Hi Marta, our contractors and two forestry services keep asking for something to clear scrub on banks and firebreaks where nobody should be sitting on a tractor. I want a radio-controlled tracked carrier without a cab that carries and drives the mulching heads we already make. We'd build about 25 a year and sell them at €70,000, so parts and labour have to stay under €45,000.

The heads weigh up to 600 kg, centred 400 mm ahead of the lower hitch points. Each has two category 2 balls (56 mm across, 45 wide), 734 mm apart and about 220 mm off the ground at work, and a 25.4 mm top pin 460 above and 445 ahead of them. The hydraulic motor takes 35 kW at 85 l/min through size 19 flat-face couplers (ISO 16028), with its case drain on a size 15L screw union. The head's door uses size 12.5 couplers. Measured at the head's centre, it must rise 750 mm above working height, drop 100 below it, and tilt 10° either way. One person has to be able to hitch it up alone.

It works on slopes up to 30° and on soft ground, so average ground pressure stays under 35 kPa with the head on, with 200 mm clear under the body. I need 7 km/h between plots and two hours at full power before a stop, out in the field. Without the head it has to fit our trailer: 1.8 m wide, 2.9 m long, 1.5 m high, 2.7 t ready to run. There's chaff everywhere, so cooling must survive that, and the daily checks shouldn't need tools. Keep it 12 V like our trucks. It must stop from the handset and from a button on the machine, to ISO 13849 category 3.

---

## What loads the machine

Ready to run with a head I allow 2,900 kg, or 28.4 kN. Three cases size the structure and drives:

- **Climbing 30°:** 28.4 × sin 30° = 14.2 kN, plus about 2.5 kN of rolling drag.
- **Carrying the head:** 600 kg at up to 2.61 m from the lift pivot gives 15.4 kN·m. The arms themselves add about 3.
- **Pushing a stump:** both tracks press about 25 kN through the hooks, which is close to what the ground can hold.

## Energy, steering and lift

| Choice | Taken | Weighed against | Why it loses |
|---|---|---|---|
| Energy | 55 kW diesel | Battery | 2 h × 35 kW / 0.8 = 88 kWh; at about €300 per kWh that is €26,000 of the €45,000 |
| Track drive | One closed-loop pump per track | One pump with two proportional valves | In a turn with 150 bar between the tracks at 18 l/min, 150 × 18 / 600 = 4.5 kW turns to heat |
| Lift | Long arms pivoted near the rear | 0.9 m arms on the nose | With the head's centre 1.3 m from their pivot, 850 mm of travel swings them 38°, and the head tips with them; the long arms need 19° |
| Engine | Lengthwise | Crosswise | Engine and pumps are 1,397 long; the hull is 834 wide inside |

The head takes 35 / 0.85 = 41 kW from the engine, and the service pump about 6. That leaves 8 kW for the charge pump and for creeping along, so the 4.5 kW loss rules out the shared pump.

## A low wedge between two belts

The hull is 846 wide and stands between two 320 belts. Arms, hood and deck share one top surface, which is level over the engine, falls at 16.7° ahead of it and keeps the operator's view open. The engine's flywheel faces forward and drives the pumps in line: two of 31 cm³ for travel, one of 38 cm³ for the head, and a gear pump. Fuel and oil tanks stand on either side of them. A welded stay from the flywheel housing carries the pumps' tail, so it moves with the engine.

The belts touch the ground over 1,597 mm. The average pressure is 28.4 / (2 × 0.32 × 1.597) = 28 kPa.

## What each axis needs and gets

| Axis | Needs | Gets |
|---|---|---|
| Each track | 8.4 kN | 3,600 N·m / 0.284 m = 12.7 kN, from a 30 cm³ motor and 32:1 gearing |
| Lift | 18.4 kN·m | Two 50 mm cylinders at 180 bar on the shortest lever: 2 × 35.3 × 0.314 = 22.2 kN·m |
| Head tilt | 5.4 kN pull | 40/25 cylinder at 180 bar: 13.8 kN |
| Idler in reverse | 2 × 12.7 = 25.4 kN | Spring at 478 N/mm × 55 mm = 26.3 kN |

At 18.4 kN·m each arm's pivot carries about 29 kN on two 40 × 40 bronze bushes, or 9 MPa. The ten lower rollers carry 2.8 kN each on average, on two cylindrical roller bearings behind cassette seals. Four rollers a side sit in pairs on rockers that swing 5° each way, so a stone of up to 16 mm under one roller lifts the rocker's pivot by only half its height.

An arm is a box 100 wide and 170 deep in 6 mm plate. Pushing the stump with the head hanging bends it by 14.8 kN·m just ahead of the cylinder lug. That gives 14.8 × 10⁶ / 133,000 mm³ = 111 MPa, with the push shared equally. A stump at the head's end loads one arm more; that is still to be worked out.

## Hitching alone

Two open hooks take the balls from below. Bevelled cheeks lead each ball in and a sprung catch closes over it. To unhitch, the operator lifts the catch and a small stay holds it open, which leaves both hands free. The top link is the tilt cylinder, pinned by hand.

## Plate work for 25 a year

No casting pattern or press tool pays back at this volume, so the structure is cut, folded and welded. A fixed track gauge and bought drives and cylinders also hold the cost down.

| Pieces | Material | Process, and what it asks |
|---|---|---|
| Hull, towers, arms, hitch, track frames | S355, mostly 6 to 12 mm | Laser, brake, weld; 14 mm inside radius in 6 mm plate; pivots line-bored after welding |
| Covers, panels, tanks | S235, 3 and 4 mm | Laser, brake; tank seams welded |
| Pins, axles | 42CrMo4 | Turned |
| Rollers | C45 | Turned, with grooves for the belt's horns |
| Sprockets, catches | Wear steel, 450 HB | Laser |
| Bushes | Phosphor bronze | Turned, pressed in |
| Heat shield, tail pipe | Stainless 304 | Bent |

Engine, pumps, final drives, belts, cylinders, cooler, valves and electronics are bought, except for our own board with the stop terminals.

## Hoses out of the brush, chaff out of the cooler

The head's hoses run inside the arms. They leave through screwed plates on top, just ahead of the pivots, and loop from there into the towers, where the arms move least. The head's motor has 19 mm hose: 95 l/min flows at 5.6 m/s. Rubber guards line the hull's hose windows.

A gauze screen stands outside the cooler, and the fan reverses to blow it clean. A hatch in the floor lets chaff be washed out.

The stop button and the radio receiver each open both channels of a safety relay. The pumps then go to neutral, the brakes close and the engine stops until the operator resets it.

## Building and servicing it

1. Weld the hull, then bolt on the finished track units.
2. Fit tanks, power pack, bulkhead with valves and electrics, nose and battery.
3. Fit hood, deck, raised cover and the rear panel with its cooler.
4. Pin on the cylinders and arms, then add hooks and top link.
5. Draw back the idlers and lever the belts on.

The raised cover opens with a thumb screw over the engine oil filler, air cleaner and coolant tank. The hood opens with a pull knob over both tank fillers.

## Check against the brief

| Target | Verdict |
|---|---|
| 25 a year | Not shown: no patterns or press tools to pay off, but the shop hours per machine must be worked out |
| €45,000 to build | Not costed: quotes and labour must be added up before release; diesel, plate work, fixed gauge and bought drives serve it |
| 600 kg head | Met on lift force: 22.2 against 18.4 kN·m |
| Existing heads | Met: 734 spacing, balls at 222, all four couplers and the drain |
| 35 kW at 85 l/min | Met by calculation: 95 l/min, 41 of 55 kW |
| 750 up, 100 down | Met up to 15° of slope only: 875 and 121; on steeper ground the controller stops the lift at about 200 up, see below. Do you need the full lift on steeper banks? That would take longer tracks or more weight at the rear |
| Tilt 10° either way | Met at working height only: 11° back and 12° forward; fully raised, the arms tip the head back by 19°, more than the cylinder can level out. Do you need the tilt up there too? A longer cylinder would not close far enough to tip the head back by 10° at working height |
| One-person hitching | To be tested; the drain's screw union needs a spanner |
| 30° slopes | Pull met; the engine's oil pickup is to be tested, and so is balance, see below |
| 35 kPa average | Met: 28; the front presses harder with a head on |
| 200 clear | Met: 220 under the floor hatch's bolts; the hitch hangs lower at work and lifts clear with the arms |
| 7 km/h | Met by calculation: 31 / 30 × 2,500 / 32 = 80.7 rpm at the sprocket, × 1.785 m × 0.06 = 8.6, or about 8 after leakage |
| Two hours | Met by calculation on level ground: 37 l above the outlet / (55 kW × 0.27 l/kWh) = 2.5 h; nose down at 30° about 10 of the tank's 40 l lie out of the outlet's reach, and 30 / 14.9 = 2.0 h leaves nothing in hand, so the tank must grow or its outlet move; on slopes to be tested |
| 1.8 × 2.9 × 1.5 m | Met: 1.604 × 2.576 × 1.341, over belts, hanging top link and air pre-cleaner |
| 2.7 t | Estimated at 2.2 t; to be weighed with oil, fuel and hoses |
| Cooling in chaff | To be tested |
| Checks without tools | Hood and raised cover open by hand; the engine's dipstick isn't in the model yet, and reach to it is to be tested |
| 12 V | Met: battery, alternator, valves and controls |
| Category 3 stop | Relay is rated for it; the whole circuit, with valves and brakes, must be analysed fault by fault and then tested |

Weak spots I accept or still have to settle:

- **Nose downhill at 30° with the head fully raised**, the machine is about at its tipping point if its own centre of mass is mid-track and 600 up. The head must travel low on slopes. A proximity switch in the left hull side sees the arm until the head is about 200 above working height. There the machine tips at 36°, as (2,300 × 798 − 600 × 959) / (2,300 × 600 + 600 × 545) = 0.74. Past 15° of slope the controller stops the lift at that height; if the head is already higher, it stops the tracks until the head is lowered.
- **A stump hit at full pull with the head off the ground** would put about 320 bar in the lift cylinders, which are rated for 200. The lift must give way first, so each cylinder has a relief valve on its piston side, inside the hose-burst valve. It lets oil over to the rod side, and what finds no room there goes back to the tank through the lift's spool. It is set to 200 bar, as carrying the head takes 18.4 / 22.2 × 180 = 149 bar; that setting is to be tested.
- **The upper beam is notched for the top link.** At the link's full 25 kN push it sees about 210 MPa there, taking its ends as hinged, against a yield of 355. The stress at the notch's corners and the welds' fatigue life have to be calculated before release.
- **The idler spring has only 4% in hand** at rated pull in reverse. At the drives' peak of 5,100 N·m the idler takes 2 × 18 = 36 kN and gives way to its stop. The spring needs more preload, or proof that the belt can't jump teeth there.
- **The hooks fit our heads only,** as a standard category 2 implement is wider and one of category 1 narrower.

design.py (build123d, millimetres) builds the pieces and their assembly, and ends with product, the parts list, where each made piece names the folder of its shop programs. Its other words: bodies: what moves as one, the first standing still; joins: how the copies of a body hold; joints: a tree, each at 0 in the pose drawn; stops: copies that meet at the end of a range; loops: pins that close a linkage; couples: gears, screws, belts and cables; followers: pushed along until they touch; rolls: how it runs on the floor; springs: their two ends; cables: drawn only; order: each copy with the way it comes from, and how far; show: about six seconds of the product at work; along: threaded on before the wire is fixed; carries: the load of its use; yearly: how many are made in a year; spec: the ratings, loads, sizes and flows of such a product; drives: what moves each axis; tools: tool points with their payload. Part 1 of 5:

FILE: design.py
"""Radio-controlled tracked tool carrier for clearing scrub. The hitch faces -y; +x is the machine's left."""
import math
from functools import cache

from build123d import *


# Plate and its inside bend radius
PLATE, HEAVY, SHEET, PANEL = 6, 12, 3, 4
BEND_R = {2: 3, 3: 4, 4: 5, 6: 14}
CLEAR = {3: 3.4, 4: 4.5, 5: 5.5, 6: 6.6, 8: 9, 10: 11, 12: 13.5, 16: 17.5}

# The wedge: arms, hood and deck share one top surface
KNEE_Y, TOP, RISE = 1160, 1170, 0.3
SLOPE = math.degrees(math.atan(RISE))
COS, SIN = math.cos(math.radians(SLOPE)), math.sin(math.radians(SLOPE))

# Lift arms and hitch frame
PIVOT = (1950, 1085)
LIFT_RANGE = (-2.8, 19.4)  # the ends of the cylinders; at the lower one the arms clear the belts by 20
ARM_IN, ARM_OUT, ARM_DEEP, ARM_END, ARM_CAP_Y = 440, 540, 170, 2030, 1880
POST_IN, POST_OUT, POST_DEEP = 355, ARM_IN + PLATE, 110
BEAM_LOW, BEAM_HIGH, BEAM_T, WINDOW_TOP = 175, 325, 20, 745
CORNER_Y, BAY_Y, BAY_R = 86, 132, 100  # end of the cut corners; the bay that the hood lies in
NOTCH_X, NOTCH_TOP = 33, 775
BEAM_HOLES = [(x, 303) for x in (-210, -105, 0, 105, 210)] + [(x, 200) for x in (-210, 0, 210)]
ELBOW_X, DRAIN_X, FITTING_Z = (-262, -151), 250, 792
COUPLER_X, COUPLER_Z, SOCKET_Y, SOCKET_D = 498, (795, 706), 12, 40
SOCKET_L, SOCKET_TAIL = 64, 20  # it goes through the cut corner, and ends in a thread inside the arm
KNEE_R, KNEE_T, HOSE_WAY, HOSE_WAY_D = 150, 10, (72, 792), 48  # the inside corner of post and arm, its doubler, and the way into the upper beam
UNION_D, DRIVE_D, DRIVE_PORT = 22, 30, 27  # ISO 8434-1 size 15L, M22 x 1.5; for the tool's drive size 20S, M30 x 2, and an ISO 6149 port M27 x 2
ARM_LANES, ARM_PORT_Y = (470, 510), (1700, 1780)
RIGHT_PORTS = [(-x, y) for x in ARM_LANES for y in ARM_PORT_Y]  # top link and tool door
DRAIN_PORT, DRIVE_PORTS = (ARM_LANES[0], ARM_PORT_Y[0]), [(ARM_LANES[1], ARM_PORT_Y[0] + 25), (ARM_LANES[0], ARM_PORT_Y[1])]  # the tool's drive, in the left arm
UNION_Y, UNION_Z, UNION_SCREWS, UNION_TAIL = sum(ARM_PORT_Y) / 2, TOP + PLATE, (64, 156), 38  # the plate that carries them
ROD_PIN, BASE_PIN = (1170, 945), (1760, 800)
PIVOT_D, BUSH_D, BOSS_D, BUSH_FLANGE, PIVOT_SHIM, PIN_D = 40, 50, 70, 3, 1.5, 25
EYE_W = 50
KEEPER_T, KEEPER_BITE, KEEPER_HOLES = 6, 4, 44
ARM_X = (ARM_IN + ARM_OUT) / 2

# Hitch: the maker's own three-point frame, narrower than a tractor's. Its tools have the top pin 445 ahead of the lower ones and 460 above; only balls and pins are of category 2
HOOK_X, HOOK_PLATE, HOOK_BOLTS = 367, (164, 150, 15), (110, 104)
HOOK_Z = (BEAM_LOW + BEAM_HIGH) / 2
BALL, BALL_D, BALL_W, BALL_BORE = (-160, 222), 56, 45, 28.7
CORE_T, CHEEK_T, CATCH_T = 20, 10, 19.4
CATCH_PIN, CATCH_PIN_D, CATCH_OPEN = (-100, 322), 12, 30.5
CATCH_SPRING = dict(wire=1.2, outer=12, active_coils=10, free_length=56, fitted_length=44)
CHEEK_R, CHEEK_FLARE, CHEEK_BEVEL = 22, 12, 8  # the throat of the cheeks: its radius, the lean of its sides, and the 45 degree bevel that leads the ball in
HEEL, STAY_PIN, STAY_PIN_D, STAY_L, STAY_R, STAY_REST = 38, (-45, 325), 6, 31, 7, 54  # the stay that holds a catch open
STAY_LEAN = math.degrees(math.asin((STAY_PIN[0] - CATCH_PIN[0] - HEEL - STAY_R) / STAY_L))
LINK_PIN, LINK_PIN_D, LINK_HANG, LINK_CLOSED, LINK_STROKE, LINK_NECK, REST_D = (20, 727), 20, 33, 528, 200, 36, 16

# Hull
HULL_X, NOSE_Y, NOSE_X, NOSE_FOOT, REAR_Y = 423, 165, 345, 335, 2180
HULL_IN = HULL_X - PLATE
CHAMFER_Y = NOSE_Y + HULL_X - NOSE_X
FLOOR_Z, RAMP_Y, TAIL = 230, 340, (2060, 380)
BELLY_Y, BELLY, BELLY_BOLTS = 1050, (400, 400, 40), (440, 440)  # the hatch that chaff is washed out through
CROSS, CROSS_Y = 100, (720, 1380, 1690)
CROSS_Z = FLOOR_Z + PLATE + CROSS / 2
SHELF_T, SHELF_X, SHELF_Y = 10, 212, (260, 1770)
SHELF_Z = FLOOR_Z + PLATE + CROSS + SHELF_T
FLANGE_BOLTS = (150, 110)
NOSE_SCREWS, REAR_SCREWS = [(275, z) for z in (360, 590, 820)], [(2158, z) for z in (430, 660, 890, 1120)]
REAR_BEAM, REAR_BEAM_Y, REAR_BEAM_Z = 60, 1860, TOP - SHEET - PLATE - 30
HOSE_WINDOW, HOSE_WINDOW_SIZE, MOTOR_WINDOW = (2015, 830), (200, 130, 25), 140
LIFT_WINDOW, LIFT_WINDOW_SIZE = (BASE_PIN[0] - 105, BASE_PIN[1] + 90), (115, 110, 20)
GUARD_T, GUARD_LIP = 2.5, 8  # rubber on the edges of the windows
TOWER_WEB, TOWER_WEB_L = (1930, 960), 200
STAPLE_D, STAPLE_R, STAPLE_REACH, STAPLE_SPAN, STAPLE_Y, STAPLE_Z = 8, 14, 125, 170, 1505, (480, 820)  # hose guides
TOWER_CLAMPS = [(1880, 900), (2070, 1000)]  # the line borer is screwed on here, after welding
ARM_SWITCH, SWITCH_D, SWITCH_REACH, SWITCH_TAIL = (880, 1001), 18, 18, 26  # it ends 5 from the left arm, and loses sight of it 4.4 degrees above working height
TOWER_IN, TOWER_OUT, TOWER_LOW, TOWER_TOP, TOWER_REAR, RIB_Y = HULL_X + HEAVY, 545, 735, 1185, 2130, 1840
TOWER_GRIP = TOWER_OUT + HEAVY - HULL_X
GREASE_Z = round(ARM_X - TOWER_OUT - HEAVY + 7)  # between the two bushes

# Hood, deck and raised cover
HOOD_X, HOOD_Y, HOOD_R, SEAL_T, RIM_W = 432, 148, 90, 5.5, 36
SEAL_FREE, SEAL_W, SEAL_WALL = 6.5, 12, 2.2  # a hollow seal, drawn free; the shut hood flattens it by 1
TRIM_T, TRIM_LIP = 2, 8  # the rubber on the hood's edge
HATCH, HATCH_SIZE = (328, 470), (165, 260)
COVER_FOOT, COVER_TOP, COVER_Z, COVER_X, COVER_SKIRT = (300, 885), (1185, 1915), 1212, 295, 356
BEACON_Y, INTAKE, INTAKE_TOP = 1790, (-245, 1450), 1285
DECK_Z, DECK_Y, RAIL_X = TOP - SHEET, KNEE_Y + 2, 385
DECK_SCREWS = (1230, 1520, 1810, 2100)
DECK_SCREW_X, DECK_BAY, COVER_FOOT_Y, COVER_SCREW_Y = 402, 302, (1230, 1870), 1290
LUG_H, LUG_W = 15, 10  # the eye's height and the thickness of the lugs for shoulder screws
COVER_HINGE, COVER_HINGE_X, COVER_OPEN = (1992, TOP + LUG_H), 300, 60  # the raised cover lifts over the engine
COVER_STRUT_X, COVER_STRUT_Y, THUMB_TURNS = -110, 1512, 13
HINGE, HOOD_OPEN, RIB_X, RIB_T = (1205, 1140), 55, 367, 10
STRUT_FOOT, STRUT_HEAD, STRUT_OPEN, STRUT_STROKE = (950, 795), (1020, 1082), 485, 200  # the struts lift the hood when it is unlatched
STUD_HOLE, NECK_D = 16, 60
LATCH, STRIKER_Y, LATCH_TRAVEL = (218, 685), 266, 18
STRIKER_T, STRIKER_RAMP = 10, 35
LATCH_SLEEVE = (32, 12.5, 70)

# Tracks: rubber belt 320 x 52.5 x 94
TRACK_X, BELT_W, PITCH, LINKS, TEETH = 642, 320, 52.5, 94, 34
BELT_IN, BELT_OUT, LUG_TOP = 12, 20, 45  # inner face, outer face and lug tops, from the cords
IDLER_R, SPROCKET_R = 270, TEETH * PITCH / (2 * math.pi)  # to the cords
IDLER = (350, IDLER_R + LUG_TOP)
WHEELBASE = (LINKS * PITCH - math.pi * (IDLER_R + SPROCKET_R)) / 2  # a first value, which the rise of the top run shortens
WHEELBASE -= (SPROCKET_R - IDLER_R) ** 2 / WHEELBASE
SPROCKET = (IDLER[0] + WHEELBASE, SPROCKET_R + LUG_TOP)
RUN_RISE = 2 * math.degrees(math.atan((SPROCKET_R - IDLER_R) / WHEELBASE))
WHEEL_T, HORN_X, HORN_H = 20, (17, 37), 24
FRAME_IN, FRAME_OUT_T, FRAME_LOW, FRAME_TOP = 84, 8, 170, 410
ROLLER_D, ROLLER_W, AXLE_L, AXLE_HOLE, BEARING = 140, 140, 144, 34, (30, 72, 19)
SEAL, END_FLOAT = (45, 12), 0.3  # bore and width of the wheels' seals, and the play of a wheel along its axle
BEARING_SEAT = ROLLER_W / 2 - SEAL[1] - 1 - BEARING[2]
ROLLER_Z = LUG_TOP + BELT_IN + ROLLER_D / 2
BOGIE_Y, BOGIE_Z, BOGIE_ARM, BOGIE_T, BOGIE_ROCK, BOGIE_TOP = (825, 1525), 200, 95, 10, 5, 35
BOGIE_TUBE = AXLE_L + 4  # it ends inside the plates, and is welded in their holes
MID_Y = sum(BOGIE_Y) / 2
CARRIER_Z = IDLER[1] + (MID_Y - IDLER[0]) * math.tan(math.radians(RUN_RISE)) + (IDLER_R - BELT_IN - ROLLER_D / 2) / math.cos(math.radians(RUN_RISE))
YOKE_H, YOKE_Y, YOKE_T, RECOIL, RAIL_H = 80, 675, 25, 20, 30
SEAT_Y, SEAT_T, ABUTMENT_T, BUFFER = 760, 12, 20, (75, 5)
RECOIL_SPRING = dict(wire=30, outer=150, active_coils=10, free_length=505, fitted_length=450)  # 26 kN fitted, over twice the rated pull, and 36 kN on its stop
ABUTMENT_Y = SEAT_Y + SEAT_T + RECOIL_SPRING["fitted_length"]
TENSION_TIP, TENSION_ROD = YOKE_Y - 45, 720  # long enough to start the nut with the spring free
SERVICE_Y, SERVICE_SCREWS = 1305, 240
FRAME_RIB, DRIVE_RIB_Y, FORK_RIB_Y, FORK_RIB_Z = (620, 60), 1360, 300, (258, 380)
TIE_Y, TIE_T, TIE_Z, TIE_WAY = 647, 20, (-143, -95, -50), RECOIL_SPRING["outer"] + 8  # the fork's tie; its foot, shoulders and top are from the spring's axis
CASE_PCD, HUB_PCD, DRIVE_BOLTS, DRIVE_RATIO = 222, 232, 9, 32

# Power pack, tanks and equipment, all under the covers
CRANK_Z, BELL_Y, BELL_D, BELL_PILOT, BELL_PCD = 540, 1150, 404, 361.95, 381  # SAE 4 flywheel housing
SPIGOT_D, SPIGOT_H = BELL_PILOT - 0.06, 3
SAE_B, SAE_A = (101.6, 146), (82.55, 106.4)  # pilot and bolt spacing of the pumps
PUMP_SHAFT, GEAR_SHAFT = 25.4, 22  # splines to SAE J744: 15 teeth (B-B) on the piston pumps, 13 on the gear pump
TRAVEL_Y = BELL_Y - HEAVY
TRAVEL_L, TOOL_L, GEAR_L = 380, 200, 100
CHARGE_INLET, GEAR_INLET = -100, -40  # the suction elbows, from their pumps' flanges
STAY_X, STAY_T, STAY_Y, STAY_Z, STAY_BOLTS = 80, 10, 665, CRANK_Z - 70, (60, 0)  # the support of the pumps' tail
MOUNT_X, MOUNT_Y, MOUNT_H, MOUNT_BOLTS = 280, (1210, 1690), 55, 124
CARRIER_Y, CARRIER_TOP, CAN_Z, CAN_X, CAN_BOLT_X, POST_X = (1400, 1620), 940, 1035, 245, 140, 95
SHIELD_T, SHIELD_X, SHIELD_Y, SHIELD_Z, SHIELD_BOLT_X = 2, 278, (1310, 1650), 752, 310
PIPE_D, PIPE_WALL, PIPE_X, PIPE_R, PIPE_JOG, PIPE_Y = 45, 2, 360, 90, 40, 1700
TANK, TANK_X, TANK_Y, TANK_LIFT, TANK_BOLTS = (240, 410, 440), 285, 700, 10, (110, 460)
TANK_SIDE_PORTS, TANK_TOP_PORTS, FILLER = ((-130, 42), (130, 42)), (30, 140), -160
SUCTION_D, SUCTION_PORTS, SUCTION_X = 36, ((-50, 46), (-135, 46)), 20  # the pumps draw behind the oil tank's baffle
OIL_DRAIN, CASE_PORT, FILTER_Y, OIL_SENDER_Y = TANK_SIDE_PORTS[1], (90, CRANK_Z - SHELF_Z), 70, 170  # all oil returns ahead of it
FILTER_D, FILTER_BOLTS, FILTER_SEAT_T = 62, (104, 0), 10
SUCTION_Z = SHELF_Z + SUCTION_PORTS[0][1]
BULKHEAD_Y, BULKHEAD_X, BULKHEAD_TOP, TRAY_Y = 434, 330, 900, 184
BULKHEAD_BOLTS = [(x, y) for x in (-270, 270) for y in (285, 380)]
BATTERY, BATTERY_Y, STRAP_BOLTS = (353, 175, 190), 279, 410  # EN 50342 size L5; it lifts out between rim and control box, 190 apart
BOX, CONTROLLER, RECEIVER, TILT = (-195, 790), (55, 790), (250, 800), (265, 560)
BOX_LUGS, CONTROLLER_LUGS, RECEIVER_LUGS, TILT_LUGS = (230, 110), (170, 150), (90, 150), (70, 0)
SAFETY, SAFETY_LUGS, RELAYS, RELAYS_LUGS, RELAYS_H = (-260, 520), (80, 130), (-275, 1545), (90, 0), 40
LUG_T, VALVE_BASE, VALVE_PAD = 5, 7, 10
VALVE_Y, VALVE_Z, VALVE_BOLTS = BULKHEAD_Y + PLATE + VALVE_PAD, 825, (270, 100)
BOARD, BOARD_HOLES, BOARD_LIFT = (160, 110, 2), (148, 98), 10
EARTH, EARTH_LUG_T, CABLE_WAY_Z, CABLE_WAY = (205, 440), 3, 625, (320, 100, 20)
POST, POST_H, FEED_FUSE, FEED_FUSE_LUGS = (145, -55), 22, (-275, 1450), (60, 0)
FAN_Z, COOLER, COOLER_BOLTS = 760, (600, 660, 100), (560, 620)
SCREEN, SCREEN_SCREWS, HEADER, HEADER_SIZE, HEADER_LUGS = (646, 590, 6), (626, 400), (100, REAR_BEAM_Z), (140, 80, 90), (160, 0)
STOP_BUTTON, ISOLATOR, AERIAL = (-360, 1060), (-360, 640), (-150, 2110)


# ---------------------------------------------------------------- sketch and sheet-metal features

LOW = (Align.CENTER, Align.CENTER, Align.MIN)
HIGH = (Align.CENTER, Align.CENTER, Align.MAX)
CUT = Mode.SUBTRACT


class Outline(BaseSketchObject):
    """A polygon through corners (u, v), or (u, v, radius) where the corner is rounded."""

    def __init__(self, *corners, mode=Mode.ADD):
        face = Face(Wire.make_polygon([c[:2] for c in corners]))
        for u, v, radius in (c for c in corners if len(c) == 3):
            face = face.fillet_2d(radius, [face.vertices().sort_by_distance((u, v, 0))[0]])
        super().__init__(face if face.normal_at().Z > 0 else -face, 0, None, mode)


class Discs(BaseSketchObject):
    """Circles of one diameter at the given centres."""

    def __init__(self, d, *centres, mode=Mode.ADD):
        super().__init__(Compound([Pos(*c) * Face(Wire.make_circle(d / 2)) for c in centres]), 0, None, mode)


class Holes(Discs):
    """The same, cut out of the sketch."""

    def __init__(self, d, *centres):
        super().__init__(d, *centres, mode=CUT)


class Strip(Outline):
    """The section of a bent sheet: one face runs through the points, and the metal lies to its left."""

    def __init__(self, t, *points, mode=Mode.ADD):
        points = [Vector(*p) for p in points]
        lefts = [Vector(a.Y - b.Y, b.X - a.X).normalized() for a, b in zip(points, points[1:])]
        near, far = [], []
        for p, before, after in zip(points, lefts[:1] + lefts, lefts + lefts[-1:]):
            q, turn = p + (before + after) * (t / (1 + before.dot(after))), before.cross(after).Z
            radii = [(BEND_R[t] + t * (turn > 0),), (BEND_R[t] + t * (turn < 0),)] if abs(turn) > 1e-6 else [(), ()]
            near.append((p.X, p.Y, *radii[0]))
            far.append((q.X, q.Y, *radii[1]))
        super().__init__(*near, *far[::-1], mode=mode)


class Rod(BasePartObject):
    """A cylinder from a to b."""

    def __init__(self, d, a, b, mode=Mode.ADD):
        way = Vector(b) - Vector(a)
        super().__init__(Solid.make_cylinder(d / 2, way.length, Plane(a, z_dir=way)), mode=mode)


class Rods(BasePartObject):
    """Cylinders of one size, each from one of the points along the same way."""

    def __init__(self, d, points, way, mode=Mode.ADD):
        super().__init__(Compound([Solid.make_cylinder(d / 2, Vector(way).length, Plane(p, z_dir=way)) for p in points]), mode=mode)


class Block(BasePartObject):
    """A box between two values on each axis, with its edges rounded."""

    def __init__(self, xs, ys, zs, r=0, mode=Mode.ADD):
        box = Solid.make_box(*(abs(b - a) for a, b in (xs, ys, zs)), Plane((min(xs), min(ys), min(zs))))
        super().__init__(box.fillet(r, box.edges()) if r else box, mode=mode)


class Hexagon(BasePartObject):
    """A hexagon of that size across flats from z0 to z1, with its corners turned off."""

    def __init__(self, flats, z0, z1, mode=Mode.ADD):
        r, big, edge = flats / 2, flats / math.sqrt(3), 0.06 * flats
        prism = Solid.extrude(Face(Wire.make_polygon([(*p, z0) for p in ring(2 * big, 6)])), (0, 0, z1 - z0))
        rim = [(0, z0), (r - 0.01, z0), (big + 0.3, z0 + edge), (big + 0.3, z1 - edge), (r - 0.01, z1), (0, z1)]
        super().__init__(prism & Solid.revolve(Face(Wire.make_polygon([(u, 0, z) for u, z in rim])), 360, Axis.Z), mode=mode)


def fold(plane, a, b, angle, t):
    """A bend along the edge a to b of a sheet that lies on the plane; a positive angle folds up.
    Gives the bend, and the plane of the flange, which lies left of the edge: x runs from a to b, y away from the bend."""
    a, b = plane.from_local_coords(a), plane.from_local_coords(b)
    along, up = (b - a).normalized(), plane.z_dir
    axis = Axis(a + up * (BEND_R[t] + t if angle > 0 else -BEND_R[t]), along if angle > 0 else -along)
    knee = Solid.revolve(Face(Wire.make_polygon([a, b, b + up * t, a + up * t])), abs(angle), axis)
    turned = Axis((0, 0, 0), along)
    return knee, Plane(axis.position + (a - axis.position).rotate(turned, angle), along, up.rotate(turned, angle))


def setback(angle, t):
    """From the sharp corner of a bend's outer faces to where the bend begins."""
    return (BEND_R[t] + t) * math.tan(math.radians(angle / 2))


def both(*half):
    """The corners of an outline that is symmetric about v, from those of one half."""
    return [*half, *((-c[0], *c[1:]) for c in half[::-1] if c[0])]


def grid(us, vs):
    return [(u, v) for u in us for v in vs]


def corners(size, centre=(0, 0)):
    """The corners of a rectangular pattern."""
    return sorted({(centre[0] + u, centre[1] + v) for u, v in grid(pair(size[0] / 2), pair(size[1] / 2))})


def pair(u):
    return (-u, u)


def ring(d, count, start=0, centre=(0, 0)):
    return [turned((d / 2, 0), start + 360 * k / count, centre) for k in range(count)]


def turned(point, angle, centre=(0, 0)):
    c, s = math.cos(math.radians(angle)), math.sin(math.radians(angle))
    return centre[0] + c * point[0] - s * point[1], centre[1] + s * point[0] + c * point[1]


def top_at(y, under=0):
    """Height of the sloping top, or of a face so far under it."""
    return TOP - RISE * (KNEE_Y - y) - under / COS


def slope(under=0):
    """The plane of the sloping top; v runs up the slope from the knee."""
    return Plane((0, KNEE_Y, TOP), (1, 0, 0), (0, -SIN, COS)).offset(-under)


def down(y):
    """v on the slope above y."""
    return (y - KNEE_Y) / COS


def on_slope(x, v, under=0):
    return tuple(slope(under).from_local_coords((x, v)))


def across(y=0):
    """An upright plane across the machine, with u = x and v = z; it faces forward."""
    return Plane.XZ.offset(-y)


# ---------------------------------------------------------------- lift arms and hitch frame (one weldment)

def keeper_holes(pin, d, angle):
    """The two screws of a keeper that lies at that angle from its pin."""
    return [turned((d / 2 - KEEPER_BITE + 16, v), angle, pin) for v in pair(KEEPER_HOLES / 2)]


def arm_outline(front):
    """The side of an arm, with the cylinder lug under its knee; front gives the corners of its fore end."""
    low = TOP - ARM_DEEP
    y, z = ROD_PIN
    return [*front, (y - 190, top_at(y - 190) - ARM_DEEP, 60), (y - 70, z - 42, 50), (y + 62, z - 42, 40), (y + 62, low, 20),
            (ARM_END, low, 70), (ARM_END, TOP - PLATE, 70), (KNEE_Y + PLATE * math.tan(math.radians(SLOPE / 2)), TOP - PLATE, BEND_R[PLATE])]


def make_arm_outer():
    y = CORNER_Y + 4
    with BuildPart() as plate:
        with BuildSketch(Plane.YZ):
            Outline(*arm_outline([(y, top_at(y, PLATE)), (y, top_at(y) - ARM_DEEP)]))
            Holes(BOSS_D + 0.3, PIVOT)
            Holes(PIN_D + 0.3, ROD_PIN)
            Holes(6, *keeper_holes(ROD_PIN, PIN_D, 180))
        extrude(amount=PLATE)
    return plate.part


def make_arm_inner():
    """It runs on down as the outer wall of the post."""
    rear = POST_DEEP + 15
    with BuildPart() as plate:
        with BuildSketch(Plane.YZ):
            Outline(*arm_outline([(PLATE, top_at(PLATE, PLATE)), (PLATE, BEAM_HIGH), (BEAM_T, BEAM_HIGH), (BEAM_T, BEAM_LOW), (rear, BEAM_LOW, 10), (rear, top_at(rear) - ARM_DEEP, KNEE_R)]))
            Holes(BOSS_D + 0.3, PIVOT)
            Holes(PIN_D + 0.3, ROD_PIN)
            Holes(HOSE_WAY_D, HOSE_WAY)
        extrude(amount=PLATE)
    return plate.part


def make_knee_plate():
    """A doubler inside the arm, round the hose way and past the hand hole; it ends in a fishtail."""
    front, back, floor = 30, 420, ARM_DEEP - PLATE / COS
    with BuildPart() as plate:
        with BuildSketch(Plane.YZ):
            Outline((front, top_at(front, PLATE)), (front, top_at(front) - floor), (back, top_at(back) - floor), (back, top_at(back) - floor + 20, 5),
                    (back - 130, top_at(back - 130) - ARM_DEEP / 2, 30), (back, top_at(back, PLATE) - 20, 5), (back, top_at(back, PLATE)))
            Holes(HOSE_WAY_D, HOSE_WAY)
        extrude(amount=KNEE_T)
    return plate.part


def make_arm_top():
    """One plate covers the upper beam and both arms."""
    back = setback(SLOPE, PLATE)
    with BuildPart() as plate:
        with BuildSketch(slope(PLATE)):
            Outline(*both((POST_OUT + 8, down(0), 20), (ARM_OUT, down(CORNER_Y), 5), (ARM_OUT, -back), (ARM_IN, -back), (ARM_IN, down(BAY_Y), BAY_R)))
        extrude(amount=PLATE)
        for x in pair(ARM_X):
            half = (ARM_OUT - ARM_IN) / 2
            knee, level = fold(slope(PLATE), (x - half, -back), (x + half, -back), -SLOPE, PLATE)
            add(knee)
            with BuildSketch(level):
                Rectangle(2 * half, PIVOT[0] - KNEE_Y - back, align=Align.MIN)
                with Locations((half, UNION_Y - KNEE_Y - back)):  # the hoses are drawn in here
                    RectangleRounded(84, 132, 10, mode=CUT)
                Holes(6, *corners(UNION_SCREWS, (half, UNION_Y - KNEE_Y - back)))
            extrude(amount=PLATE)
    return plate.part


def union_plate(s, unions, drive_unions):
    """It lifts off the arm with its unions and the ends of their hoses."""
    with BuildPart() as plate:
        with BuildSketch():
            RectangleRounded(UNION_SCREWS[0] + 32, UNION_SCREWS[1] + 26, 8)
            for d, (x, y) in [*grid([UNION_D], unions), *grid([DRIVE_D], drive_unions)]:
                Holes(d + 0.5, (x - s * ARM_X, y - UNION_Y))
            Holes(CLEAR[6], *corners(UNION_SCREWS))
        extrude(amount=PLATE)
    return plate.part


def make_union_plate():
    return union_plate(-1, RIGHT_PORTS, [])


def make_drive_union_plate():
    return union_plate(1, [DRAIN_PORT], DRIVE_PORTS)


def make_left_arm_bottom():
    half, back = (ARM_OUT - ARM_IN) / 2 - PLATE, BEND_R[PLATE] * math.tan(math.radians(SLOPE / 2))
    under = Plane((0, KNEE_Y, TOP - ARM_DEEP), (1, 0, 0), (0, -SIN, COS))
    with BuildPart() as strip:
        with BuildSketch(under):
            Outline((-half, down(13)), (10 - half, down(13)), (half, down(CORNER_Y + 5)), (half, -back), (-half, -back))
            with Locations((COUPLER_X - ARM_X - 2, down(170))):  # hand hole behind the couplers
                RectangleRounded(56, 190, 22, mode=CUT)
        extrude(amount=PLATE)
        knee, level = fold(under, (-half, -back), (half, -back), -SLOPE, PLATE)
        add(knee)
        with BuildSketch(level):
            Rectangle(2 * half, ARM_CAP_Y + 2 * PLATE - KNEE_Y - back, align=Align.MIN)
        extrude(amount=PLATE)
    return strip.part


def make_right_arm_bottom():
    return mirror(make_left_arm_bottom(), Plane.YZ)


def make_arm_cap():
    with BuildPart() as cap:
        with BuildSketch(across(PLATE)):
            Rectangle(ARM_OUT - ARM_IN - 2 * PLATE, ARM_DEEP - 2 * PLATE)
            Holes(12, (0, -60))  # vent and drain
        extrude(amount=PLATE)
    return cap.part


def make_hitch_face():
    """The front of posts and upper beam, with both cut corners folded back."""
    top, low, r = top_at(0) - PLATE * COS, top_at(PLATE) - ARM_DEEP, BEND_R[PLATE] + PLATE
    start = r * (1 - math.sqrt(0.5))
    wide = (CORNER_Y - 0.4 - start) * math.sqrt(2)
    with BuildPart() as face:
        with BuildSketch(across(PLATE)):
            Outline(*both((POST_OUT, top), (POST_OUT, BEAM_HIGH), (POST_IN, BEAM_HIGH), (POST_IN, WINDOW_TOP, 4), (NOTCH_X, WINDOW_TOP), (NOTCH_X, NOTCH_TOP, 6)))
            Holes(UNION_D + 0.5, *[(x, FITTING_Z) for x in (*ELBOW_X, DRAIN_X)])
        extrude(amount=PLATE)
        for s in pair(1):
            ends = [(s * POST_OUT, top), (s * POST_OUT, low)][::s]
            knee, wing = fold(across(PLATE), *ends, -45, PLATE)
            add(knee)
            u = lambda z: s * (ends[0][1] - z)
            with BuildSketch(wing):
                Outline((u(top), 0), (u(low), 0), (u(top_at(CORNER_Y) - ARM_DEEP), wide), (u(top_at(CORNER_Y, PLATE) - 0.3), wide))
                with Locations(*[(u(z), (COUPLER_X - POST_OUT) * math.sqrt(2) - r + PLATE / 2) for z in COUPLER_Z]):
                    SlotOverall(SOCKET_D * math.sqrt(2) + PLATE + 1, SOCKET_D + 0.3, rotation=90, mode=CUT)  # the weld of the socket fills it
            extrude(amount=PLATE)
    return face.part


def make_left_post():
    with BuildPart() as post:
        with BuildSketch(Plane.XY.offset(BEAM_LOW)):
            Strip(PLATE, (ARM_IN, POST_DEEP), (POST_IN, POST_DEEP), (POST_IN, PLATE))
        extrude(amount=WINDOW_TOP - BEAM_LOW)
        with BuildSketch(Plane.YZ.offset(POST_IN)):
            Outline((0, BEAM_LOW), (BEAM_T, BEAM_LOW), (BEAM_T, BEAM_HIGH), (0, BEAM_HIGH))
        extrude(amount=PLATE, mode=CUT)
    return post.part


def make_right_post():
    return mirror(make_left_post(), Plane.YZ)


def make_upper_beam():
    with BuildPart() as beam:
        with BuildSketch(Plane.YZ):
            Strip(PLATE, (PLATE, WINDOW_TOP), (POST_DEEP, WINDOW_TOP), (POST_DEEP, top_at(POST_DEEP - PLATE, PLATE)))
        extrude(amount=ARM_IN - NOTCH_X - HEAVY)
        with BuildSketch(Plane.XY.offset(WINDOW_TOP)), Locations((235, 43)):  # for the spanner on the unions
            RectangleRounded(180, 46, 12)
        extrude(amount=PLATE, mode=CUT)
    return beam.part


def make_lower_beam():
    with BuildPart() as beam:
        with BuildSketch(across(BEAM_T)):
            with Locations((0, HOOK_Z)):
                Rectangle(2 * POST_OUT, BEAM_HIGH - BEAM_LOW)
            Holes(10, *BEAM_HOLES)
            Holes(16, *hook_bolts())
        extrude(amount=BEAM_T)
    return beam.part


def hook_bolts():
    return [(x + u, HOOK_Z + v) for x in pair(HOOK_X) for u, v in grid(pair(HOOK_BOLTS[0] / 2), pair(HOOK_BOLTS[1] / 2))]


def link_rest():
    """The bar that the top link lies on while no tool is fitted."""
    return turned(((LINK_NECK + REST_D) / 2, -36), -LINK_HANG, LINK_PIN)


def make_link_lug():
    y, z = LINK_PIN
    with BuildPart() as lug:
        with BuildSketch(Plane.YZ):
            Outline((PLATE, top_at(PLATE, PLATE)), (PLATE, WINDOW_TOP), (y - 30, WINDOW_TOP), (y - 30, z - 58, 28), (y + 34, z - 58, 28), (POST_DEEP, WINDOW_TOP - 4, 10), (POST_DEEP, top_at(POST_DEEP, PLATE)))
            Holes(LINK_PIN_D + 0.3, LINK_PIN)
        extrude(amount=HEAVY)
    return lug.part


def make_link_rest():
    with BuildPart() as bar:
        Cylinder(REST_D / 2, 2 * NOTCH_X)
    return bar.part


PORT_DEEP = 21


def socket(port, thread, relief, tube, bore):
    """A weld adaptor. In front (z = 0), a face and a tapped port with the seat of the coupler's O-ring (ISO 6149); behind, a stud with a 24 degree cone (ISO 8434-1)."""
    r, stud, root, end = SOCKET_D / 2, thread / 2, relief / 2, SOCKET_L + SOCKET_TAIL
    with BuildPart() as adaptor:
        with BuildSketch(Plane.XZ):
            Outline((r - 1, 0), (r, 1), (r, SOCKET_L - 1), (r - 1, SOCKET_L), (root, SOCKET_L), (root, SOCKET_L + 5), (stud, SOCKET_L + 5), (stud, end - 1), (stud - 1, end),
                    (tube / 2 + 1.3, end), (tube / 2, end - 6), (tube / 2, end - 10), (bore / 2, end - 10),
                    (bore / 2, PORT_DEEP), (port / 2, PORT_DEEP), (port / 2, 3), (port / 2 + 0.6, 2.4), (port / 2 + 1.2, 0))
        revolve(axis=Axis.Z)
    return adaptor.part


def make_coupler_socket():
    return socket(UNION_D, UNION_D, 19.7, 15, 12)


def make_drive_socket():
    return socket(DRIVE_PORT, DRIVE_D, 27, 20, 16)


def make_pivot_boss(under=0):
    """It is turned so much under size, and bored in line with the other arm's after welding."""
    with BuildPart() as boss:
        Cylinder(BOSS_D / 2, ARM_OUT - ARM_IN)
        chamfer(boss.edges().filter_by(GeomType.CIRCLE), 1)
        Cylinder((BUSH_D - under) / 2, ARM_OUT - ARM_IN, mode=CUT)
        chamfer(boss.edges().filter_by(GeomType.CIRCLE).group_by(SortBy.RADIUS)[0], 1 + under / 2)
    return boss.part


def make_pin_boss():
    with BuildPart() as boss:
        Cylinder(20, (ARM_OUT - ARM_IN - EYE_W) / 2 - PLATE - 0.5, align=LOW)
        Cylinder(PIN_D / 2 + 0.15, 30, align=LOW, mode=CUT)
        chamfer(boss.edges().filter_by(GeomType.CIRCLE), 0.5)
    return boss.part


def flanged_bush(pin, seat, long, flange_d, flange_t):
    """It is 0.08 tight in its seat, and its bore allows for closing when it is pressed in."""
    with BuildPart() as bush:
        with BuildSketch(Plane.XZ):
            r, big = (pin + 0.06) / 2, (seat + 0.08) / 2
            Outline((r + 0.5, flange_t), (flange_d / 2 - 1, flange_t), (flange_d / 2, flange_t - 1), (flange_d / 2, 0), (big, 0), (big, 1 - long), (big - 0.5, -long), (r, -long), (r, flange_t - 0.5))
        revolve(axis=Axis.Z)
    return bush.part


def make_pivot_bush():
    return flanged_bush(PIVOT_D, BUSH_D, 40, 60, BUSH_FLANGE)


def make_pivot_shim():
    """The arms drop between the towers with 2 to spare on each side; shims chosen then take it up."""
    return sleeve(PIVOT_D + 0.1, 50, 0, PIVOT_SHIM)


def keeper_pin(d, grip):
    """A pin through so much metal, with a groove for its keeper just outside; z = 0 is the face that the keeper lies on."""
    r, root = d / 2 - 0.04, d / 2 - KEEPER_BITE - 0.2
    with BuildPart() as pin:
        with BuildSketch(Plane.XZ):
            Outline((0, -grip), (r - 1, -grip), (r, 1 - grip), (r, -0.2), (root, -0.2), (root, KEEPER_T + 0.2), (r, KEEPER_T + 0.2), (r, KEEPER_T + 5), (r - 1, KEEPER_T + 6), (0, KEEPER_T + 6))
        revolve(axis=Axis.Z)
    return pin.part


def greased_pin(d, grip):
    """Grease goes in at its end, and comes out between the two bushes."""
    end = KEEPER_T + 6
    with BuildPart() as pin:
        add(keeper_pin(d, grip))
        Rod(8, (0, 0, end), (0, 0, end - 8), mode=CUT)
        Rod(7, (0, 0, end), (0, 0, GREASE_Z - 3), mode=CUT)
        Rod(4, (-d, 0, GREASE_Z), (d, 0, GREASE_Z), mode=CUT)
    return pin.part


def make_pivot_pin():
    return greased_pin(PIVOT_D, TOWER_GRIP)


def make_base_pin():
    return keeper_pin(PIN_D, TOWER_GRIP)


def make_rod_pin():
    return keeper_pin(PIN_D, ARM_OUT - ARM_IN)


def make_keeper():
    with BuildPart() as keeper:
        with BuildSketch():
            RectangleRounded(32, KEEPER_HOLES + 28, 4)
            Holes(CLEAR[6], *grid([0], pair(KEEPER_HOLES / 2)))
        extrude(amount=KEEPER_T)
    return keeper.part


# ---------------------------------------------------------------- hooks

def hook_outline(head, throat):
    """The side of a hook; head gives the corners from the plate over the top, and throat those round the ball."""
    y, z = BALL
    return [(-HOOK_PLATE[2], BEAM_LOW + 8), (-HOOK_PLATE[2], BEAM_HIGH - 8), *head, *throat, (y - 44, z + 60, 4), (y - 66, z + 52, 8), (y - 66, z - 64, 62), (y + 70, z - 64, 60)]


def cheek_throat():
    """A funnel, from over the cheek's top down round the ball and up again."""
    y, z = BALL
    side = lambda high: CHEEK_R / math.cos(math.radians(CHEEK_FLARE)) + high * math.tan(math.radians(CHEEK_FLARE))
    seat = [(y + s * side(-CHEEK_R), z - CHEEK_R, CHEEK_R - 0.05) for s in pair(1)]
    return [(y + side(50), z + 140), (y + side(50), z + 50, 30), *seat[::-1], (y - side(140), z + 140)]


def make_hook_cheek():
    """x = 0 lies on the core. The bevels of both cheeks make a cup, which centres a ball from 18 aside."""
    with BuildPart() as cheek:
        with BuildSketch(Plane.YZ):
            Outline(*hook_outline([(-50, 346, 15), (BALL[0], 346)], [(BALL[0], BALL[1] + 60)]))
            Outline(*cheek_throat(), mode=CUT)
            Holes(CATCH_PIN_D, CATCH_PIN)
            Holes(STAY_PIN_D, STAY_PIN)
        extrude(amount=CHEEK_T)
        with BuildSketch(Plane.YZ.offset(CHEEK_BEVEL)):
            Outline(*cheek_throat())
        extrude(amount=-CHEEK_BEVEL, taper=-45, mode=CUT)
    return cheek.part


def make_counter_cheek():
    return mirror(make_hook_cheek(), Plane.YZ)


def make_hook_core():
    """Between the cheeks: the seat of the ball, both stops of the catch, the pocket of its spring and the rest of its stay."""
    y, z = CATCH_PIN
    wall, spring_z, floor = y + 19, z - 30, y - 4 + CATCH_SPRING["fitted_length"]
    r, low = BALL_D / 2 + 0.5, BALL[1] - BALL_D / 2
    rest = STAY_PIN[0] - (STAY_R + (z + 13 - STAY_PIN[1]) * math.sin(math.radians(STAY_REST))) / math.cos(math.radians(STAY_REST))
    with BuildPart() as core:
        with BuildSketch(Plane.YZ):
            Outline(*hook_outline([(rest + 17, BEAM_HIGH - 8, 6), (rest, z + 13), (wall, z + 13), (wall, z - 92, 6), (BALL[0] + r, z - 92)],
                                  [(BALL[0] + r, low, r - 0.05), (BALL[0] - r, low, r - 0.05), (BALL[0] - r, BALL[1] + 36, 20)]))
            Outline((wall - 1, spring_z + 9), (floor, spring_z + 6.5), (floor, spring_z - 6.5), (wall - 1, spring_z - 7.5), mode=CUT)
        extrude(amount=CORE_T / 2, both=True)
    return core.part


def make_hook_plate():
    with BuildPart() as plate:
        with BuildSketch(across()):
            RectangleRounded(*HOOK_PLATE[:2], 6)
            Holes(CLEAR[16], *grid(pair(HOOK_BOLTS[0] / 2), pair(HOOK_BOLTS[1] / 2)))
        extrude(amount=HOOK_PLATE[2])
    return plate.part


def make_catch():
    """The ball pushes it aside on the way in and presses it against its stop on the way out; a finger under its hooked tail lifts it to let go."""
    with BuildPart() as catch:
        with BuildSketch(Plane.YZ):
            Outline((-17, 6, 12), (-4, 52, 6), (90, 52, 8), (90, 32, 3), (80, 32, 3), (77, 41, 4), (HEEL, 41, 2), (HEEL, 13), (16, 13), (15, -12, 5),
                    (-4, -20), (-4, -44), (*turned((0, -86), -19), 3), (*turned((0, -86), -39), 3))
            Holes(CATCH_PIN_D + 0.25, (0, 0))
        extrude(amount=CATCH_T / 2, both=True)
    return catch.part


def make_catch_stay():
    """It leans on the catch's heel. A ball opens the catch by 20 degrees only; lifted right up by hand, the catch lets the stay fall under it, and stays open until the stay's tab is pressed."""
    with BuildPart() as stay:
        with BuildSketch(Plane.YZ):
            with Locations(turned((0, STAY_L / 2), STAY_LEAN)):
                SlotCenterToCenter(STAY_L, 2 * STAY_R, rotation=90 + STAY_LEAN)
            Outline((0, -5), (19, -5, 4), (19, 5, 4), (0, 5))
            Holes(STAY_PIN_D + 0.5, (0, 0))
        extrude(amount=CATCH_T / 2, both=True)
    return stay.part


def coil(spring):  # the room that its coils fill
    with BuildPart() as tube:
        Cylinder(spring["outer"] / 2, spring["fitted_length"], align=LOW)
        Cylinder(spring["outer"] / 2 - spring["wire"], spring["fitted_length"], align=LOW, mode=CUT)
    return tube.part


def make_catch_spring():
    return coil(CATCH_SPRING)


def make_hitch_ball():
    with BuildPart() as ball:
        Sphere(BALL_D / 2)
        Box(BALL_D, BALL_D, BALL_W, mode=Mode.INTERSECT)
        Cylinder(BALL_BORE / 2, BALL_W, mode=CUT)
    return ball.part


# ---------------------------------------------------------------- hull (one weldment)

RIM_UNDER = SHEET + SEAL_T + PLATE
RAMP = math.degrees(math.atan2(NOSE_FOOT - FLOOR_Z, RAMP_Y - NOSE_Y))


def ramp_at(y):
    return NOSE_FOOT - (y - NOSE_Y) * math.tan(math.radians(RAMP))


def make_hull_side():
    front, top = CHAMFER_Y + 7, DECK_Z - PLATE
    with BuildPart() as plate:
        with BuildSketch(Plane.YZ):
            Outline((front, ramp_at(front)), (RAMP_Y, FLOOR_Z, 20), (TAIL[0], FLOOR_Z, 20), (REAR_Y, TAIL[1]), (REAR_Y, top),
                    (KNEE_Y + (top - top_at(KNEE_Y, RIM_UNDER)) / RISE, top), (front, top_at(front, RIM_UNDER)))
            with Locations(*[(y, CROSS_Z + 0.25) for y in CROSS_Y]):
                RectangleRounded(CROSS + 0.5, CROSS + 0.5, 10, mode=CUT)
            Holes(PIVOT_D + 4, PIVOT)  # one bar bores both towers through these holes, and a pin is driven out through them
            Holes(PIN_D + 4, BASE_PIN)
            Holes(MOTOR_WINDOW, SPROCKET)  # hoses of the track motor
            with Locations(HOSE_WINDOW):  # hoses to the arm
                RectangleRounded(*HOSE_WINDOW_SIZE, mode=CUT)
            with Locations(LIFT_WINDOW):  # hoses of the lift cylinder
                RectangleRounded(*LIFT_WINDOW_SIZE, mode=CUT)
            with Locations((1730, 600)), GridLocations(45, 0, 12, 1):  # cooling air leaves here
                SlotOverall(180, 20, rotation=90, mode=CUT)
            Holes(6, *NOSE_SCREWS, *REAR_SCREWS)
            Holes(STAPLE_D + 0.2, *[(STAPLE_Y, z + v) for z in STAPLE_Z for v in pair(STAPLE_SPAN / 2)])  # the hose guides are plug-welded here
        extrude(amount=PLATE)
    return plate.part


def make_left_hull_side():
    """The same, with a tapped hole for the switch that watches the arm."""
    with BuildPart() as plate:
        add(make_hull_side())
        Rod(SWITCH_D, (0, *ARM_SWITCH), (PLATE, *ARM_SWITCH), mode=CUT)
    return plate.part


def make_floor():
    under = Plane((0, NOSE_Y, NOSE_FOOT), (1, 0, 0), (0, *turned((0, 1), -RAMP)))
    with BuildPart() as floor:
        with BuildSketch(Plane.YZ):
            Strip(PLATE, (NOSE_Y + 5, ramp_at(NOSE_Y + 5)), (RAMP_Y, FLOOR_Z), (TAIL[0], FLOOR_Z), (REAR_Y, TAIL[1]))
        extrude(amount=HULL_IN, both=True)
        with BuildSketch(under):
            for s in pair(1):
                Outline((s * (NOSE_X - 8), 0), (s * HULL_X, 0), (s * HULL_X, (CHAMFER_Y - NOSE_Y + 8) / math.cos(math.radians(RAMP))))
        extrude(amount=PLATE, mode=CUT)
        with BuildSketch(Plane.XY.offset(FLOOR_Z)):
            Discs(60, (0, 1540))  # under the engine's drain plug
            Discs(20, *grid(pair(300), (500, 1050, 1900)))  # water drains
            with Locations((0, BELLY_Y)):
                RectangleRounded(*BELLY)
            Discs(8, *corners(BELLY_BOLTS, (0, BELLY_Y)))
        extrude(amount=PLATE, mode=CUT)
    return floor.part


def make_belly_hatch():
    with BuildPart() as hatch:
        with BuildSketch():
            RectangleRounded(BELLY_BOLTS[0] + 40, BELLY_BOLTS[1] + 40, 20)
            Holes(CLEAR[8], *corners(BELLY_BOLTS))
        extrude(amount=-PANEL)
    return hatch.part


def box_tube(size, wall, long):
    with BuildPart() as tube:
        with BuildSketch(Plane.YZ):
            RectangleRounded(size, size, 2 * wall)
            RectangleRounded(size - 2 * wall, size - 2 * wall, wall, mode=CUT)
        extrude(amount=long / 2, both=True)
    return tube.part


def make_cross_member():
    return box_tube(CROSS, PLATE, 2 * (TRACK_X - FRAME_IN - 2 * HEAVY))


def make_rear_beam():  # one ties the towers and carries the header tank, one backs the tow lug
    with BuildPart() as beam:
        add(box_tube(REAR_BEAM, PANEL, 2 * HULL_IN))
        Rods(5, [(x, -REAR_BEAM / 2, 0) for x, _ in corners(HEADER_LUGS, HEADER)], (0, PANEL, 0), mode=CUT)
    return beam.part


def flange_bolts(y=0, z=0):
    return [(y + u, z + v) for u, v in grid(pair(FLANGE_BOLTS[0] / 2), (0, *pair(FLANGE_BOLTS[1] / 2)))]


def make_cross_flange():
    with BuildPart() as flange:
        with BuildSketch(Plane.YZ):
            RectangleRounded(FLANGE_BOLTS[0] + 40, FLANGE_BOLTS[1] + 44, 12)
            Holes(CLEAR[12], *flange_bolts())
            Holes(20, (0, 0))  # vent
        extrude(amount=HEAVY)
    return flange.part


def mount_bolts():
    return [(MOUNT_X, y + v) for y in MOUNT_Y for v in pair(MOUNT_BOLTS / 2)]


def shelf_screws():
    return corners(FEED_FUSE_LUGS, FEED_FUSE) + corners(RELAYS_LUGS, RELAYS)


def make_shelf():
    """Engine mounts, tanks and bulkhead stand on it."""
    with BuildPart() as shelf:
        with BuildSketch():
            Outline((SHELF_X, SHELF_Y[0], 15), (HULL_IN, SHELF_Y[0]), (HULL_IN, SHELF_Y[1]), (SHELF_X, SHELF_Y[1], 15))
            Holes(10, *mount_bolts(), *corners(TANK_BOLTS, (TANK_X, TANK_Y)), *[b for b in BULKHEAD_BOLTS if b[0] > 0])
            Holes(5, *[(-x, y) for x, y in shelf_screws()])
        extrude(amount=SHELF_T / 2, both=True)
    return shelf.part


def rim_outline(inset, side, fore):
    """A band so far inside the hood's edge, of one width along the sides and another across the front."""
    front, outer = down(HOOD_Y) + inset, HOOD_X - inset
    return both((outer, front, HOOD_R - inset), (outer, -12), (outer - side, -12), (outer - side, front + fore, HOOD_R - inset - fore))


def make_rim():  # under the hood
    with BuildPart() as rim:
        with BuildSketch(slope(RIM_UNDER)):
            Outline(*rim_outline(7, RIM_W, RIM_W - 10))
        extrude(amount=PLATE)
    return rim.part


def make_hood_seal():
    with BuildPart() as seal:
        with BuildSketch(slope(SHEET + SEAL_T)):
            Outline(*rim_outline(12, SEAL_W, SEAL_W))
        extrude(amount=SEAL_FREE)
        with BuildSketch(slope(SHEET + SEAL_T - SEAL_WALL)):
            Outline(*rim_outline(12 + SEAL_WALL, SEAL_W - 2 * SEAL_WALL, SEAL_W - 2 * SEAL_WALL))
        extrude(amount=SEAL_FREE - 2 * SEAL_WALL, mode=CUT)
    return seal.part


def make_hood_trim():
    with BuildPart() as trim:
        with BuildSketch(slope(SHEET + TRIM_T)):
            Outline(*rim_outline(-TRIM_T, TRIM_T + TRIM_LIP, TRIM_T + TRIM_LIP))
        extrude(amount=SHEET + 2 * TRIM_T)
        with BuildSketch(slope(SHEET)):
            Outline(*rim_outline(0, 2 * TRIM_LIP, 2 * TRIM_LIP))
        extrude(amount=SHEET, mode=CUT)
    return trim.part


def make_deck_rail():
    with BuildPart() as rail:
        with BuildSketch():
            Outline((RAIL_X, KNEE_Y + 35), (HULL_X, KNEE_Y + 35), (HULL_X, REAR_Y), (RAIL_X, REAR_Y))
            Holes(6, *grid([DECK_SCREW_X], (*DECK_SCREWS, COVER_SCREW_Y)))
        extrude(amount=PLATE / 2, both=True)
    return rail.part


def make_inner_tower():
    with BuildPart() as plate:
        with BuildSketch(Plane.YZ):
            Outline((BASE_PIN[0] - 42, TOWER_LOW, 10), (TOWER_REAR, TOWER_LOW, 24), (TOWER_REAR, DECK_Z - 2 * PLATE, 20), (PIVOT[0] - 110, DECK_Z - 2 * PLATE, 40), (BASE_PIN[0] - 42, 980, 40))
            Holes(PIVOT_D, PIVOT)
            Holes(PIN_D, BASE_PIN)
            with Locations(HOSE_WINDOW):
                RectangleRounded(*HOSE_WINDOW_SIZE, mode=CUT)
            Holes(6.6, *TOWER_CLAMPS)
        extrude(amount=HEAVY)
    return plate.part


def make_outer_tower():
    with BuildPart() as plate:
        with BuildSketch(Plane.YZ):
            Outline((1450, 800, 30), (1540, TOWER_LOW, 30), (TOWER_REAR, TOWER_LOW, 24), (TOWER_REAR, TOWER_TOP, 90), (1570, TOWER_TOP, 60), (1450, 1120, 30))
            Holes(PIVOT_D, PIVOT)
            Holes(PIN_D, BASE_PIN)
            Holes(6, *keeper_holes(PIVOT, PIVOT_D, 0), *keeper_holes(BASE_PIN, PIN_D, 180))
            Holes(6.6, *TOWER_CLAMPS)
        extrude(amount=HEAVY)
    return plate.part


def make_tower_base():
    with BuildPart() as base:
        with BuildSketch(Plane.YZ):
            Strip(PLATE, (BASE_PIN[0] - 30, TOWER_LOW), (TOWER_REAR, TOWER_LOW), (TOWER_REAR, PIVOT[1] - 20))
        extrude(amount=TOWER_OUT - TOWER_IN)
    return base.part


def make_tower_web():
    """With the base, it carries the couple of cylinder and pivot from the outer plate to the hull."""
    return flat(TOWER_OUT - TOWER_IN, TOWER_WEB_L, HEAVY)


def make_tower_rib():
    with BuildPart() as rib:
        with BuildSketch(across()):
            Outline((0, TOWER_LOW + 5), (22, TOWER_LOW + 5, 5), (32, TOWER_TOP - 5, 12), (0, TOWER_TOP - 5))
        extrude(amount=HEAVY / 2, both=True)
    return rib.part


def make_tow_lug():
    with BuildPart() as lug:
        with BuildSketch(Plane.YZ):
            Outline((0, 0), (120, 0), (100, -95, 35), (20, -95, 35))
            Holes(36, (60, -50))
        extrude(amount=HEAVY / 2, both=True)
    return lug.part

def make_hose_guide():
    """A staple of round bar that keeps the hoses against the hull side, clear of the engine."""
    with BuildPart() as guide:
        with BuildLine() as path:
            FilletPolyline((0, -STAPLE_SPAN / 2), (STAPLE_REACH, -STAPLE_SPAN / 2), (STAPLE_REACH, STAPLE_SPAN / 2), (0, STAPLE_SPAN / 2), radius=STAPLE_R)
        with BuildSketch(Plane.YZ):
            Discs(STAPLE_D, (-STAPLE_SPAN / 2, 0))
        sweep(path=path.line)
    return guide.part


def edge_guard(size, deep):
    """Rubber on the edge of a window, with its lip on the face z = 0."""
    wide, high, r = size
    with BuildPart() as guard:
        with BuildSketch():
            RectangleRounded(wide + 2 * GUARD_LIP, high + 2 * GUARD_LIP, r + GUARD_LIP)
        extrude(amount=GUARD_T)
        with BuildSketch():
            RectangleRounded(*size)
        extrude(amount=-deep)
        with BuildSketch():
            RectangleRounded(wide - 2 * GUARD_T, high - 2 * GUARD_T, r - GUARD_T)
        extrude(amount=deep, both=True, mode=CUT)
    return guard.part


def make_arm_hose_guard():
    return edge_guard(HOSE_WINDOW_SIZE, PLATE + HEAVY)


def make_lift_hose_guard():
    return edge_guard(LIFT_WINDOW_SIZE, PLATE)


def make_cable_guard():
    return edge_guard(CABLE_WAY, PLATE)


def make_motor_hose_guard():
    r = MOTOR_WINDOW / 2
    return turned_part((r - GUARD_T, -PLATE), (r, -PLATE), (r, 0), (r + GUARD_LIP, 0), (r + GUARD_LIP, GUARD_T), (r - GUARD_T, GUARD_T))


def stud_boss(long):
    """A boss inside the hull for a shoulder screw."""
    with BuildPart() as boss:
        Cylinder(12.5, long, align=HIGH)
        chamfer(boss.edges().filter_by(GeomType.CIRCLE), 0.5)
        Hole(3, STUD_HOLE)
    return boss.part


def make_hinge_boss():
    return stud_boss(HULL_IN - RIB_X - RIB_T - 1)


def make_strut_boss():
    return stud_boss(HULL_IN - RIB_X)


# ---------------------------------------------------------------- panels, hood and covers

def make_nose():
    back, side = setback(45, PANEL), HULL_X + PANEL
    edge, wide = side - (CHAMFER_Y - NOSE_Y) - back, (CHAMFER_Y - NOSE_Y) * math.sqrt(2) - 2 * back
    top, low, top2, low2 = top_at(NOSE_Y, RIM_UNDER + 0.5), NOSE_FOOT, top_at(CHAMFER_Y - 5, RIM_UNDER + 0.5), ramp_at(CHAMFER_Y)
    with BuildPart() as nose:
        with BuildSketch(across(NOSE_Y + PANEL)):
            Outline(*both((edge, top), (edge, low)))
            Holes(12.5, LATCH)
        extrude(amount=PANEL)
        for s in pair(1):
            start = top if s > 0 else low
            u = lambda z: s * (start - z)
            knee, wing = fold(across(NOSE_Y + PANEL), *[(s * edge, top), (s * edge, low)][::s], -45, PANEL)
            add(knee)
            with BuildSketch(wing):
                Outline((u(top), 0), (u(low), 0), (u(low2), wide), (u(top2), wide))
            extrude(amount=PANEL)
            knee, flange = fold(wing, *[(u(top2), wide), (u(low2), wide)][::s], -45, PANEL)
            add(knee)
            with BuildSketch(flange):
                Outline((0, 0), (top2 - low2, 0), (top2 - low2, 50, 6), (0, 50, 6))
                Holes(CLEAR[6], *[(top2 - z if s > 0 else z - low2, y - CHAMFER_Y - back) for y, z in NOSE_SCREWS])
            extrude(amount=PANEL)
    return nose.part


def make_latch_sleeve():
    """It holds the long body of the hood latch close to the striker."""
    outer, bore, long = LATCH_SLEEVE
    return sleeve(bore, outer, 0, long)


def make_rear_panel():
    """It carries the cooler behind its grille, the stop button and the isolator."""
    side, y, reach = HULL_X + PANEL, REAR_Y + BEND_R[PANEL] + PANEL, 52
    with BuildPart() as panel:
        with BuildSketch(Plane.XY.offset(TAIL[1] + 5)):
            Strip(PANEL, (side, y - reach), (side, y), (-side, y), (-side, y - reach))
        extrude(amount=DECK_Z - TAIL[1] - 6)
        with BuildSketch(across(y)):
            with Locations((0, FAN_Z)), GridLocations(140, 30, 4, 19):
                SlotOverall(125, 18)
            Discs(CLEAR[10], *corners(COOLER_BOLTS, (0, FAN_Z)))
            Discs(6, *corners(SCREEN_SCREWS, (0, FAN_Z)))
            Discs(22.3, STOP_BUTTON, ISOLATOR)
            Discs(PIPE_D + 17, (PIPE_X, CAN_Z))
        extrude(amount=PANEL, mode=CUT)
        with BuildSketch(Plane.YZ):
            Discs(CLEAR[6], *REAR_SCREWS)
        extrude(amount=side, both=True, mode=CUT)
    return panel.part


def hatch_studs():
    return [(HATCH[0], down(HATCH[1]) + v) for v in pair(HATCH_SIZE[1] / 2 - 18)]


def make_hood():
    with BuildPart() as hood:
        with BuildSketch(slope(SHEET)):
            Outline(*both((HOOD_X, down(HOOD_Y), HOOD_R), (HOOD_X, -4), (COVER_SKIRT + 3, -4), (COVER_FOOT[0] + 3, down(COVER_FOOT[1]) - 3, 3)))
            with Locations((HATCH[0], down(HATCH[1]))):
                SlotOverall(HATCH_SIZE[1] - 70, HATCH_SIZE[0] - 55, rotation=90, mode=CUT)  # over the fuel filler
            Holes(8, *hatch_studs())
        extrude(amount=SHEET)
    return hood.part


def make_hatch():
    """A fixed cover; the tanks are filled with the hood up."""
    with BuildPart() as hatch:
        with BuildSketch():
            SlotOverall(HATCH_SIZE[1], HATCH_SIZE[0], rotation=90)
        extrude(amount=PANEL)
    return hatch.part


def make_hood_rib():
    """A stiffener that ends in a goose neck; the neck meets the deck when the hood is open."""
    y, z = STRUT_HEAD
    spoke = 161.6 + HOOD_OPEN
    with BuildPart() as rib:
        with BuildSketch(Plane.YZ):
            with Locations(HINGE):
                Circle(86)
                Circle(61, mode=CUT)
            Outline(HINGE, turned((200, 0), 140, HINGE), turned((200, 0), 180, HINGE), turned((200, 0), spoke + 9, HINGE), mode=Mode.INTERSECT)
            with Locations(turned((37, 0), spoke, HINGE)):
                SlotCenterToCenter(74, 24, rotation=spoke)
            Outline((250, top_at(250)), (250, top_at(250, 20), 6), (y - 12, top_at(y - 12, 28), 10), (y - 12, z - 12, 10), (y + 14, z - 12, 10), (y + 60, top_at(y + 60, 36), 15), (1130, top_at(1130, 36)), (1130, top_at(1130)))
            Outline((200, top_at(200, SHEET)), (1300, top_at(1300, SHEET)), (1300, 1400), (200, 1400), mode=CUT)
            Holes(8.2, HINGE)
            Holes(6, STRUT_HEAD)
        extrude(amount=RIB_T)
    return rib.part


def make_striker():
    """A hook: its ramp pushes the plunger back as the hood comes down, and the plunger springs out over its lip."""
    y, lip = STRIKER_Y - 2, LATCH[1] - 4.2
    toe = turned((0, -85), STRIKER_RAMP, (y, lip - 3))
    with BuildPart() as striker:
        with BuildSketch(Plane.YZ):
            Outline((y, lip), (y, lip - 3), (*toe, 3), (toe[0] + 10, toe[1] + 14, 6), (y + 50, lip + 20, 40), (y + 85, top_at(y + 85, SHEET)), (y + 14, top_at(y + 14, SHEET)), (y + 14, lip, 2))
        extrude(amount=STRIKER_T / 2, both=True)
    return striker.part


def make_deck():
    with BuildPart() as deck:
        with BuildSketch(Plane.XY.offset(DECK_Z)):
            Outline(*both((HOOD_X, REAR_Y + 12, 15), (HOOD_X, DECK_Y), (DECK_BAY, DECK_Y), (DECK_BAY, COVER_TOP[1], 30)))
            Holes(CLEAR[6], *grid(pair(DECK_SCREW_X), DECK_SCREWS), (-DECK_SCREW_X, COVER_SCREW_Y))
            with Locations((0, 2045)), GridLocations(102, 36, 8, 2):
                SlotOverall(84, 22, mode=CUT)
            Holes(12.5, AERIAL)
        extrude(amount=SHEET)
    return deck.part
